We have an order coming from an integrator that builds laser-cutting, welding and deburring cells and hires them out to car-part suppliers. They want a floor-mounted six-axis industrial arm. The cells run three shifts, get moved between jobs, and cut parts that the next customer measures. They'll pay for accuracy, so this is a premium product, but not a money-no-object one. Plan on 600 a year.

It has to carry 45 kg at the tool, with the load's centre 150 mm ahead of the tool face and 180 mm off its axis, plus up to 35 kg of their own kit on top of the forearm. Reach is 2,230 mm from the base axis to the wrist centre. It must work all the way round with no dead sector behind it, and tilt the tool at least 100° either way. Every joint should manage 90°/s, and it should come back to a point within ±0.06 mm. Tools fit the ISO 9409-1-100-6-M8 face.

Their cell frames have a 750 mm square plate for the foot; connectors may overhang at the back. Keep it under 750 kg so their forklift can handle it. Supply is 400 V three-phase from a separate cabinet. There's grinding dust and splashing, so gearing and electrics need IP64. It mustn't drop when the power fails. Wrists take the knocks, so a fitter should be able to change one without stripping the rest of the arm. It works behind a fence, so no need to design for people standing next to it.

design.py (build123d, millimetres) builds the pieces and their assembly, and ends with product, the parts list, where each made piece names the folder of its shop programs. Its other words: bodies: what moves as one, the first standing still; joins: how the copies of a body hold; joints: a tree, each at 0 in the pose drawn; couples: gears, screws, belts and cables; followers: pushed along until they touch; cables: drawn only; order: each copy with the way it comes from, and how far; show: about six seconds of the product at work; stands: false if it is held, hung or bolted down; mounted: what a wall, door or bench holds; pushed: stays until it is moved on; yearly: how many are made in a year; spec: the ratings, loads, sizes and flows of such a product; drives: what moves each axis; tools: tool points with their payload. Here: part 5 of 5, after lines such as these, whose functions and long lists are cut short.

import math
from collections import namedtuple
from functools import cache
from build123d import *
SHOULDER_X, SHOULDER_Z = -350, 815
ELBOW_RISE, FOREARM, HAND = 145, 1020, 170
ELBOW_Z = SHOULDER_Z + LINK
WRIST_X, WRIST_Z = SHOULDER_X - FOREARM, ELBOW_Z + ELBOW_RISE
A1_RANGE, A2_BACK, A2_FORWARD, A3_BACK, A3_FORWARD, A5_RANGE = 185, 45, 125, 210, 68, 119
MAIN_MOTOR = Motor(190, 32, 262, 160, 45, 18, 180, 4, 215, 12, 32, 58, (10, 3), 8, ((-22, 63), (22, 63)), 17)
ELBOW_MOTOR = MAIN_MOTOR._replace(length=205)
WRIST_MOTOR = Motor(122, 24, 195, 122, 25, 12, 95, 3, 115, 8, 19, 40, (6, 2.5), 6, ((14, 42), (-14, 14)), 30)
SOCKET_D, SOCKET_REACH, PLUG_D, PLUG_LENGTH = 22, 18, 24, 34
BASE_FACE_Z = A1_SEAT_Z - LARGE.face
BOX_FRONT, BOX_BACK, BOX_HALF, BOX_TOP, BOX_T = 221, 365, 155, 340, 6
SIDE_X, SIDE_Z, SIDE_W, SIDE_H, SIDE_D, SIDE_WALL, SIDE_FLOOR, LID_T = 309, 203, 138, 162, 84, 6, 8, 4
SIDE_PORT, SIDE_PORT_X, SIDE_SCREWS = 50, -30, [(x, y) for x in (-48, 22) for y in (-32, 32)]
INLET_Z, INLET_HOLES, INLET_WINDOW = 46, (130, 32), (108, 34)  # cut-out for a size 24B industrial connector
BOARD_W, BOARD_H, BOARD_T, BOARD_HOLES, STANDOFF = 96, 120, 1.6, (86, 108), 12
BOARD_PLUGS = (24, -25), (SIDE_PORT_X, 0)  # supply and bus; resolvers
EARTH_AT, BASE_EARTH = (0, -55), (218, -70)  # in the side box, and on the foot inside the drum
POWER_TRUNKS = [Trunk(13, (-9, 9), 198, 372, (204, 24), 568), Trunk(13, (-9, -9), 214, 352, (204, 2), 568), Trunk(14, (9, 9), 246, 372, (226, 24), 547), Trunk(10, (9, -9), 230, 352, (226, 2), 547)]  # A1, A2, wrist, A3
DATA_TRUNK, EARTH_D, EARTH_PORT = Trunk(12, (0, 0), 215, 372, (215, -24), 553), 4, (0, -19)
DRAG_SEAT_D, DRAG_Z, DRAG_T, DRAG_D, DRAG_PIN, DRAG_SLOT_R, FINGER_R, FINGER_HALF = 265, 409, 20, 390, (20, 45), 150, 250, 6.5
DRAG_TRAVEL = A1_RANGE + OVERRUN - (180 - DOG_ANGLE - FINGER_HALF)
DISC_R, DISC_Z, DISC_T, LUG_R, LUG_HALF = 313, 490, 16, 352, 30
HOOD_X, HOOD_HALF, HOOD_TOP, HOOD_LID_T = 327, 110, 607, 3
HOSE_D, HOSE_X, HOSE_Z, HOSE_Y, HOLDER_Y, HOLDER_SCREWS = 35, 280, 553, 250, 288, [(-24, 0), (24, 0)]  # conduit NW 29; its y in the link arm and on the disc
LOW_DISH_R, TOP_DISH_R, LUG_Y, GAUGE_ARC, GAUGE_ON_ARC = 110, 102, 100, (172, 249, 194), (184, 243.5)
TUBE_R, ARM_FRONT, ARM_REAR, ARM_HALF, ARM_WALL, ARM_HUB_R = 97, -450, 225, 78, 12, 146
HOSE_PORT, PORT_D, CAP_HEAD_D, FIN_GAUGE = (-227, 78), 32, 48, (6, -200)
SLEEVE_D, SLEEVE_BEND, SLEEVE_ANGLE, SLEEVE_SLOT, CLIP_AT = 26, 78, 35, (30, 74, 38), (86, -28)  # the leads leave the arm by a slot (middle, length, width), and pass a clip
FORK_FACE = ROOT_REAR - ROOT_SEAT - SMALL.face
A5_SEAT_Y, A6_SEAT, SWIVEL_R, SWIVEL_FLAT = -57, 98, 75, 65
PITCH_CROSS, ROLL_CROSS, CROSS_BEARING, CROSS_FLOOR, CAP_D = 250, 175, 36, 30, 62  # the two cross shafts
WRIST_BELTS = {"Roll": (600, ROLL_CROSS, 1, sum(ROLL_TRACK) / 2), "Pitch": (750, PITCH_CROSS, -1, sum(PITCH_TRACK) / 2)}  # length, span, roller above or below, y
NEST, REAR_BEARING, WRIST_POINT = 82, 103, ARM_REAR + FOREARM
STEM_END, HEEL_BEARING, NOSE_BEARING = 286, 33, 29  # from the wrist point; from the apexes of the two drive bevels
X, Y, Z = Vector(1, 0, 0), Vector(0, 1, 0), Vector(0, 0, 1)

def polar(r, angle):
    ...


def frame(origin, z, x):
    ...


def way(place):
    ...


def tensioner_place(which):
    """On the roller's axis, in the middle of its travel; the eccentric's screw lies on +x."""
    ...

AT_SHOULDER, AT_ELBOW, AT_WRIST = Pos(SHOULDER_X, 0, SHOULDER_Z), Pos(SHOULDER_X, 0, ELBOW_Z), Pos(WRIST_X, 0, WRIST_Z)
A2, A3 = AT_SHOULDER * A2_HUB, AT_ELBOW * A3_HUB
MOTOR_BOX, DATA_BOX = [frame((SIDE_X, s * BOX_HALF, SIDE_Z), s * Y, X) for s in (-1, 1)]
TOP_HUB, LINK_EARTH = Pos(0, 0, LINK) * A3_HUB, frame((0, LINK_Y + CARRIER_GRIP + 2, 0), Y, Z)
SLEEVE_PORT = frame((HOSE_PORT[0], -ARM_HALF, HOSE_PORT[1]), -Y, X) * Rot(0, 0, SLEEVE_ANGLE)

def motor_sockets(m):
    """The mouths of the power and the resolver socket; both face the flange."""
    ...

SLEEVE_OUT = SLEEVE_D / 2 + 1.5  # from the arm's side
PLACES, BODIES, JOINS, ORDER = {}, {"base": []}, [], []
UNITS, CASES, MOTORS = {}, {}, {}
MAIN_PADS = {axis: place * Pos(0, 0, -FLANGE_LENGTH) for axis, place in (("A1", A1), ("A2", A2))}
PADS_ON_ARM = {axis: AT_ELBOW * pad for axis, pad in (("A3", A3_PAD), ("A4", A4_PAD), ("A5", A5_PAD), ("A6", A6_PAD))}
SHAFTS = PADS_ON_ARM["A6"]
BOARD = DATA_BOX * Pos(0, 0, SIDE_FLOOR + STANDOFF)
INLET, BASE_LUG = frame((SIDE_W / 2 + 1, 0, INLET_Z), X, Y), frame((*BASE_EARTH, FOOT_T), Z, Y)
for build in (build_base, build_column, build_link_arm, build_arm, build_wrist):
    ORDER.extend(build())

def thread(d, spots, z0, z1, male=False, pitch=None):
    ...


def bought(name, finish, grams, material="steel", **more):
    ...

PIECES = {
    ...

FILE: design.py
    "Standoff": bought("hexagon standoff M3 x 12, male and female", "brass", 2.5, "brass", threads=thread(3, [(0, 0)], 0, -6, True) + thread(3, [(0, 0)], STANDOFF, STANDOFF - 8)),
}


def hinge(name, on, moves, at, axis, span=None):
    return {"name": name, "type": "hinge", "on": on, "moves": moves, "at": list(at), "axis": list(axis), **({"range": span} if span else {})}


WRIST = AT_WRIST.position
JOINTS = [
    hinge("A1", "base", "column", (0, 0, BASE_FACE_Z), Z, [-A1_RANGE, A1_RANGE]), hinge("A2", "column", "link arm", A2.position, -Y, [-A2_BACK, A2_FORWARD]), hinge("A3", "link arm", "arm", A3.position, -Y, [-A3_BACK, A3_FORWARD]),
    hinge("A4", "arm", "fork", WRIST + X * FORK_FACE, X, [-350, 350]), hinge("A5", "fork", "swivel", WRIST, -Y, [-A5_RANGE, A5_RANGE]), hinge("A6", "swivel", "flange", WRIST - X * A6_SEAT, X, [-350, 350]),
    *(hinge(f"{axis} rotor", "column", f"{axis} rotor", place.position, way(place)) for axis, place in MAIN_PADS.items()),
    *(hinge(f"{axis} rotor", "arm", f"{axis} rotor", PADS_ON_ARM[axis].position, way(PADS_ON_ARM[axis])) for axis in ("A3", "A4", "A5")),
    hinge("A4 shaft", "arm", "A4 shaft", SHAFTS.position - X * REAR_BEARING, -X), hinge("A5 shaft", "fork", "A5 shaft", WRIST + X * FORK_FACE, -X), hinge("A6 shaft", "fork", "A6 shaft", WRIST + X * (ROLL_CROSS - NOSE_BEARING), -X),
    hinge("A5 cross", "fork", "A5 cross", WRIST + Vector(PITCH_CROSS, CROSS_BEARING, 0), Y), hinge("A6 cross", "fork", "A6 cross", WRIST + Vector(ROLL_CROSS, CROSS_BEARING, 0), Y),
    hinge("pitch shaft", "swivel", "pitch shaft", WRIST + Y * A5_SEAT_Y, Y), hinge("A6 idler", "swivel", "A6 idler", WRIST + Y * CROSS_BEARING, Y), hinge("A6 input", "swivel", "A6 input", WRIST - X * A6_SEAT, -X),
    *(hinge(f"{which} roller", "fork", f"{which} roller", WRIST + tensioner_place(which).position + Y * middle, Y) for which, (*_, middle) in WRIST_BELTS.items()),
    hinge("A1 drag", "base", "drag ring", (0, 0, DRAG_Z), Z, [-DRAG_TRAVEL, DRAG_TRAVEL]),
]
# The A5 and A6 shafts pass through the joints before them, so their motors also turn with A4, and that of A6 with A5. The controller
# cancels this; the couples give each train with the other joints still
COUPLES = [
    *({"follows": follower, "drive": axis, "ratio": ratio, "between": UNITS[axis], "unit": True}
      for axis, follower, ratio in (("A1", "A1 rotor", 140), ("A2", "A2 rotor", 175), ("A3", "A3 rotor", 140), ("A4", "A4 shaft", 80), ("A5", "pitch shaft", 80), ("A6", "A6 input", 60))),
    {"follows": "A4 rotor", "drive": "A4 shaft", "between": ["Motor pulley-1", "Outer pulley-1"], "belt": "Motor belt-1"},
    {"follows": "A5 cross", "drive": "pitch shaft", "between": ["Pitch drive pulley-1", "Pitch pulley-1"], "belt": "Pitch belt-1"},
    {"follows": "A5 shaft", "drive": "A5 cross", "ratio": 1, "between": ["Pitch drive bevel-1", "Cross bevel-2"]},
    {"follows": "A5 rotor", "drive": "A5 shaft", "between": ["Motor pulley-2", "Middle pulley-1"], "belt": "Motor belt-2"},
    {"follows": "A6 idler", "drive": "A6 input", "ratio": -1, "between": ["Cross bevel-3", "Flange bevel-1"]},
    {"follows": "A6 cross", "drive": "A6 idler", "between": ["Roll pulley-1", "Idler pulley-1"], "belt": "Roll belt-1"},
    {"follows": "A6 shaft", "drive": "A6 cross", "ratio": -1, "between": ["Roll drive bevel-1", "Cross bevel-1"]},
]
# Stretched out, with 45 kg at 150 and 180 mm from the flange and 35 kg on the arm, weight asks 3020 Nm of A2, 1050 of A3, 170 of A4 and A5, and 80 of A6.
DRIVES = [{"joint": axis, "by": MOTORS[axis], "rated": rated, "peak": peak, "speed": speed, "brake": True, **({"with": "A4"} if axis in ("A5", "A6") else {})}
          for axis, rated, peak, speed in (("A1", 3100, 6850, 128), ("A2", 3900, 8500, 102), ("A3", 1900, 4200, 128), ("A4", 270, 700, 260), ("A5", 260, 700, 245), ("A6", 200, 500, 322))]


def cable(d, finish, *runs):
    """runs: a body, then the corners that lie on it. Each corner is rounded as widely as its legs allow."""
    corners = [(run[0], Vector(p)) for run in runs for p in run[1:]]
    legs = [b - a for (_, a), (_, b) in zip(corners, corners[1:])]
    bends = [0, *(math.tan(math.radians(a.get_angle(b)) / 2) + 1e-6 for a, b in zip(legs, legs[1:])), 0]
    through = [(*corners[0], legs[0])]
    for k, (body, corner) in enumerate(corners[1:-1], 1):
        before, after = legs[k - 1], legs[k]
        reach = bends[k] * min(before.length / (bends[k - 1] + bends[k]), after.length / (bends[k] + bends[k + 1]), 12 * d)
        through += [(body, corner - before.normalized() * reach, before), (body, corner + after.normalized() * reach, after)]
    through.append((*corners[-1], legs[-1]))
    through = [stop for k, stop in enumerate(through) if k == len(through) - 1 or (stop[1] - through[k + 1][1]).length > 1]
    return {"d": d, "finish": finish, "through": [[body, [round(v, 1) for v in at], [round(v, 3) for v in along.normalized()]] for body, at, along in through]}


def trunk(t, finish, sense, dip=0):
    """From a side box into the drum, round the pedestal in a rolling loop, and up into the column."""
    at = lambda angle, level: (*polar(t.r, sense * angle), level)
    x, z, low = PORT_X + t.port[0], SIDE_Z + t.port[1], 120 + t.port[1]
    return cable(t.d, finish, ("base", *((x, -sense * y, z) for y in (GROMMET_Y, BOX_HALF - BOX_T - 2, 110)), (x, -sense * 50, z - dip), at(25, (z - dip + low) / 2), at(55, low), at(85, low), at(130, low)),
                 ("column", at(130, t.high), at(85, t.high), at(55, t.high), at(30, t.high), (*t.rise, t.high), (*t.rise, DISC_Z - 10), (*t.rise, t.top), (SPLITTER_X, t.rise[1], t.top)))


def lead(axis, power, body, *corners):
    """Ends in a motor's plug."""
    m, place = {"A1": MAIN_MOTOR, "A2": MAIN_MOTOR, "A3": ELBOW_MOTOR}.get(axis, WRIST_MOTOR), {**MAIN_PADS, **PADS_ON_ARM}[axis]
    plug, d = place * motor_sockets(m)[0 if power else 1], {MAIN_MOTOR: 13, ELBOW_MOTOR: 10, WRIST_MOTOR: 8}[m] if power else 6
    return cable(d, "black rubber", (body, *corners, *((plug * Pos(0, 0, PLUG_LENGTH + z)).position for z in (max(36, 3.4 * d), 0))))


def on_arm(*corners):
    return [AT_ELBOW.position + Vector(corner) for corner in corners]


def from_sleeve(r, angle, out):
    """Leaves the sleeve's end, behind the A3 motor."""
    return [(AT_ELBOW * SLEEVE_END * Pos(*polar(r, angle), z)).position for z in (0, out)]


SPLITTER_X, INLET_X, INLET_Y, PORT_X = HOOD_X - 57, SIDE_X + SIDE_W / 2 - 9, BOX_HALF + INLET_Z, SIDE_X + SIDE_PORT_X
PLUG_X, PLUG_Y, PLUG_Z = SIDE_X + BOARD_PLUGS[0][0], BOARD.position.Y + BOARD_T + 9, SIDE_Z - BOARD_PLUGS[0][1]
GROMMET_Y, RIBBON_X, LUG_END = BOX_HALF + SIDE_FLOOR + 2, SIDE_X - BOARD_W / 2 - 7, (MOTOR_BOX * Pos(EARTH_AT[0] + 18, EARTH_AT[1], SIDE_FLOOR + 2.5)).position
HOSE_OUT, SLEEVE_END, EARTH_Z = HOSE_Y + 6 * HOSE_D, frame((122, -168, 58), X.rotate(Axis.Y, 43), -Y), SIDE_Z + EARTH_PORT[1]
# Supply: the cabinet's six drives, 400 V three-phase, and its brake output, 24 V 5 A, come in at the motor inlet, on a module of five contacts for each motor.
#   The cabinet holds the fuses; its two-channel stop circuit cuts the drives and lets the brakes close.
# Motors and brakes: A1 and A2 (15 A rated, 32 A peak) each have a screened cable of 4 mm2, and A3 (9 A, 20 A) one of 2.5 mm2; the wrist motors (3 A, 8 A) share a
#   trunk of 0.75 mm2. Each holds its brake pair and earth. Their jackets end at the grommet, and loose cores go on to the inlet. They plug into the terminal
#   box in the column, from where a lead of the same section goes to each motor's plug.
# The eight leads of A3 to A6 fill half the 29 mm bore of a conduit, which is held at the hood, on the disc, in both hubs of the link arm and at the arm.
#   They go on in a sleeve, through the arm and over the A3 motor.
# Resolvers and thermistors: a screened lead from each motor returns the same way and joins the data trunk, whose ribbon ends on the resolver board.
# Resolver board: 24 V 0.5 A and an RS-485 link from the cabinet, at the data inlet. The wrist has no electrical parts.
# Earth: side box, base frame and link arm each have a wire and a screw of their own; column and arm are earthed through their motors, on bare seats.
CABLES = [
    *(trunk(t, "black rubber", 1) for t in POWER_TRUNKS),
    *(cable(7, "black rubber", ("base", *((x, -y, SIDE_Z + t.port[1]) for x, y in ((INLET_X, INLET_Y - t.port[0] / 2), (PORT_X + t.port[0], INLET_Y - t.port[0] / 2), (PORT_X + t.port[0], GROMMET_Y))))) for t in POWER_TRUNKS),
    cable(EARTH_D, "yellow plastic", ("base", (INLET_X, -INLET_Y, SIDE_Z - 40), (LUG_END.X + 28, -INLET_Y, SIDE_Z - 40), LUG_END + X * 18, LUG_END)),
    cable(EARTH_D, "yellow plastic", ("base", (INLET_X, -INLET_Y, EARTH_Z), (PORT_X, -INLET_Y, EARTH_Z), (PORT_X, -GROMMET_Y, EARTH_Z), (PORT_X, -110, EARTH_Z), (PORT_X, -55, EARTH_Z - 30), (BASE_EARTH[0], -10, 130),
                                      *((BASE_LUG * Pos(x, 0, 2.5)).position for x in (60, 18)))),
    cable(EARTH_D, "yellow plastic", ("link arm", (SHOULDER_X, HOSE_Y - HOSE_D / 2, SHOULDER_Z + LOW_DISH_R - 5), *((AT_SHOULDER * LINK_EARTH * Pos(x, 0, 2.5)).position for x in (45, 18)))),
    trunk(DATA_TRUNK, "grey plastic", -1, dip=45),
    cable(1.3, "grey plastic", ("base", (PORT_X, GROMMET_Y, SIDE_Z), *((x, y, SIDE_Z) for x, y in ((PORT_X, GROMMET_Y + 6), (RIBBON_X, GROMMET_Y + 6), (RIBBON_X, PLUG_Y + 1), (PORT_X, PLUG_Y + 1))))),
    cable(6, "grey plastic", ("base", (INLET_X, INLET_Y, SIDE_Z - 30), (PLUG_X + 22, INLET_Y, SIDE_Z - 30), (PLUG_X, INLET_Y + 14, SIDE_Z - 18), (PLUG_X, INLET_Y + 14, PLUG_Z), (PLUG_X, PLUG_Y, PLUG_Z))),

    lead("A1", True, "column", (SPLITTER_X, 46, 572), (190, 46, 572), (112, 26, 650)), lead("A1", False, "column", (SPLITTER_X, -38, 576), (195, -38, 576), (112, -22, 655)),
    lead("A2", True, "column", (SPLITTER_X, 46, 540), (190, 50, 540), (130, 160, 570), (-40, 195, 585), (-150, 20, 680), (-200, -42, 735), (-245, -42, 762)),
    lead("A2", False, "column", (SPLITTER_X, -56, 572), (185, -56, 578), (120, -140, 605), (-30, -170, 625), (-150, -66, 712), (-238, -66, 756)),
    cable(HOSE_D, "black plastic",
          ("column", (HOSE_X, 58, HOSE_Z), (HOSE_X, HOOD_HALF + 30, HOSE_Z), *((x, HOLDER_Y + 1, HOSE_Z) for x in (HOSE_X, 15, -15, -110)), (SHOULDER_X, HOSE_OUT, 575), (SHOULDER_X, HOSE_OUT, SHOULDER_Z)),
          ("link arm", (SHOULDER_X, HOSE_Y, SHOULDER_Z), (SHOULDER_X, HOSE_Y, ELBOW_Z)),
          ("arm", *on_arm((0, HOSE_OUT, 0), *((HOSE_PORT[0], y, HOSE_PORT[1]) for y in (HOSE_OUT, ARM_HALF - ARM_WALL))))),
    cable(SLEEVE_D, "black rubber", ("arm", *((AT_ELBOW * SLEEVE_PORT * Pos(x, 0, z)).position for x, z in (
        (0, ARM_WALL - 2 * ARM_HALF), (0, SLEEVE_OUT - SLEEVE_BEND), (0, SLEEVE_OUT), (CLIP_AT[0] + 8, SLEEVE_OUT), (CLIP_AT[0] + 45, SLEEVE_OUT))),
        *((AT_ELBOW * SLEEVE_END * Pos(0, 0, z)).position for z in (-150, 0)))),
    lead("A3", True, "arm", *from_sleeve(8, 110, 17), *on_arm((126, -117, -36))), lead("A3", False, "arm", *from_sleeve(10, 55, 37), *on_arm((118, -109, -65), (74, -112, -89))),
    lead("A4", True, "arm", *from_sleeve(9, 305, 10), *on_arm((223, -162, 55))), lead("A4", False, "arm", *from_sleeve(10, 260, 10), *on_arm((207, -147, 57))),
    lead("A5", True, "arm", *from_sleeve(7, 5, 13), *on_arm((187, -150, 42))), lead("A5", False, "arm", *from_sleeve(0, 0, 10), *on_arm((181, -146, 36))),
    lead("A6", True, "arm", *from_sleeve(9, 175, 19), *on_arm((240, -71, 94), (252, -72, 236), (252, 14, 236))),
    lead("A6", False, "arm", *from_sleeve(7, 225, 12), *on_arm((176, -135, 66), (241, -78, 83), (272, -72, 236), (280, -14, 236))),
]

product = {
    "name": "Six-axis high-accuracy industrial arm, 45 kg, 2230 mm reach",
    "yearly": 600,
    "pieces": PIECES,
    "bodies": BODIES,
    "joins": JOINS,
    "joints": JOINTS,
    "couples": COUPLES,
    "followers": [{"joint": "A1 drag", "between": ["Drag ring-1", "Buffer-1", "Buffer-2"], "pushed": True}],
    "drives": DRIVES,
    "tools": [{"on": "Tool flange-1", "at": [WRIST_X - HAND, 0, WRIST_Z], "payload_kg": 45}],
    "cables": CABLES,
    "order": ORDER,
    "stands": False,
    "mounted": ["Base frame-1"],
    "show": [
        {"move": {"A1": 45, "A2": 35, "A3": -10, "A5": 65}, "seconds": 1.3},
        {"move": {"A1": -10, "A2": 55, "A3": -35, "A4": 40, "A5": 70, "A6": 180}, "seconds": 1.3},
        {"move": {"A1": -70, "A2": 20, "A3": 15, "A4": -45, "A5": 55, "A6": -180}, "seconds": 1.5},
        {"move": {"A1": -40, "A2": -35, "A3": -20, "A4": 90, "A5": -60, "A6": 0}, "seconds": 1.2},
        {"move": {"A1": 0, "A2": 0, "A3": 0, "A4": 0, "A5": 0, "A6": 0}, "seconds": 1.1}],
    "spec": {"grams": 696000, "volts": 400, "ip": 64, "loads": [{"on": "Tool flange-1", "newtons": 441, "way": [0, 0, -1]}], "mates": [["Tool flange-1", "PCD 100"]]},  # it works behind a guard fence
}
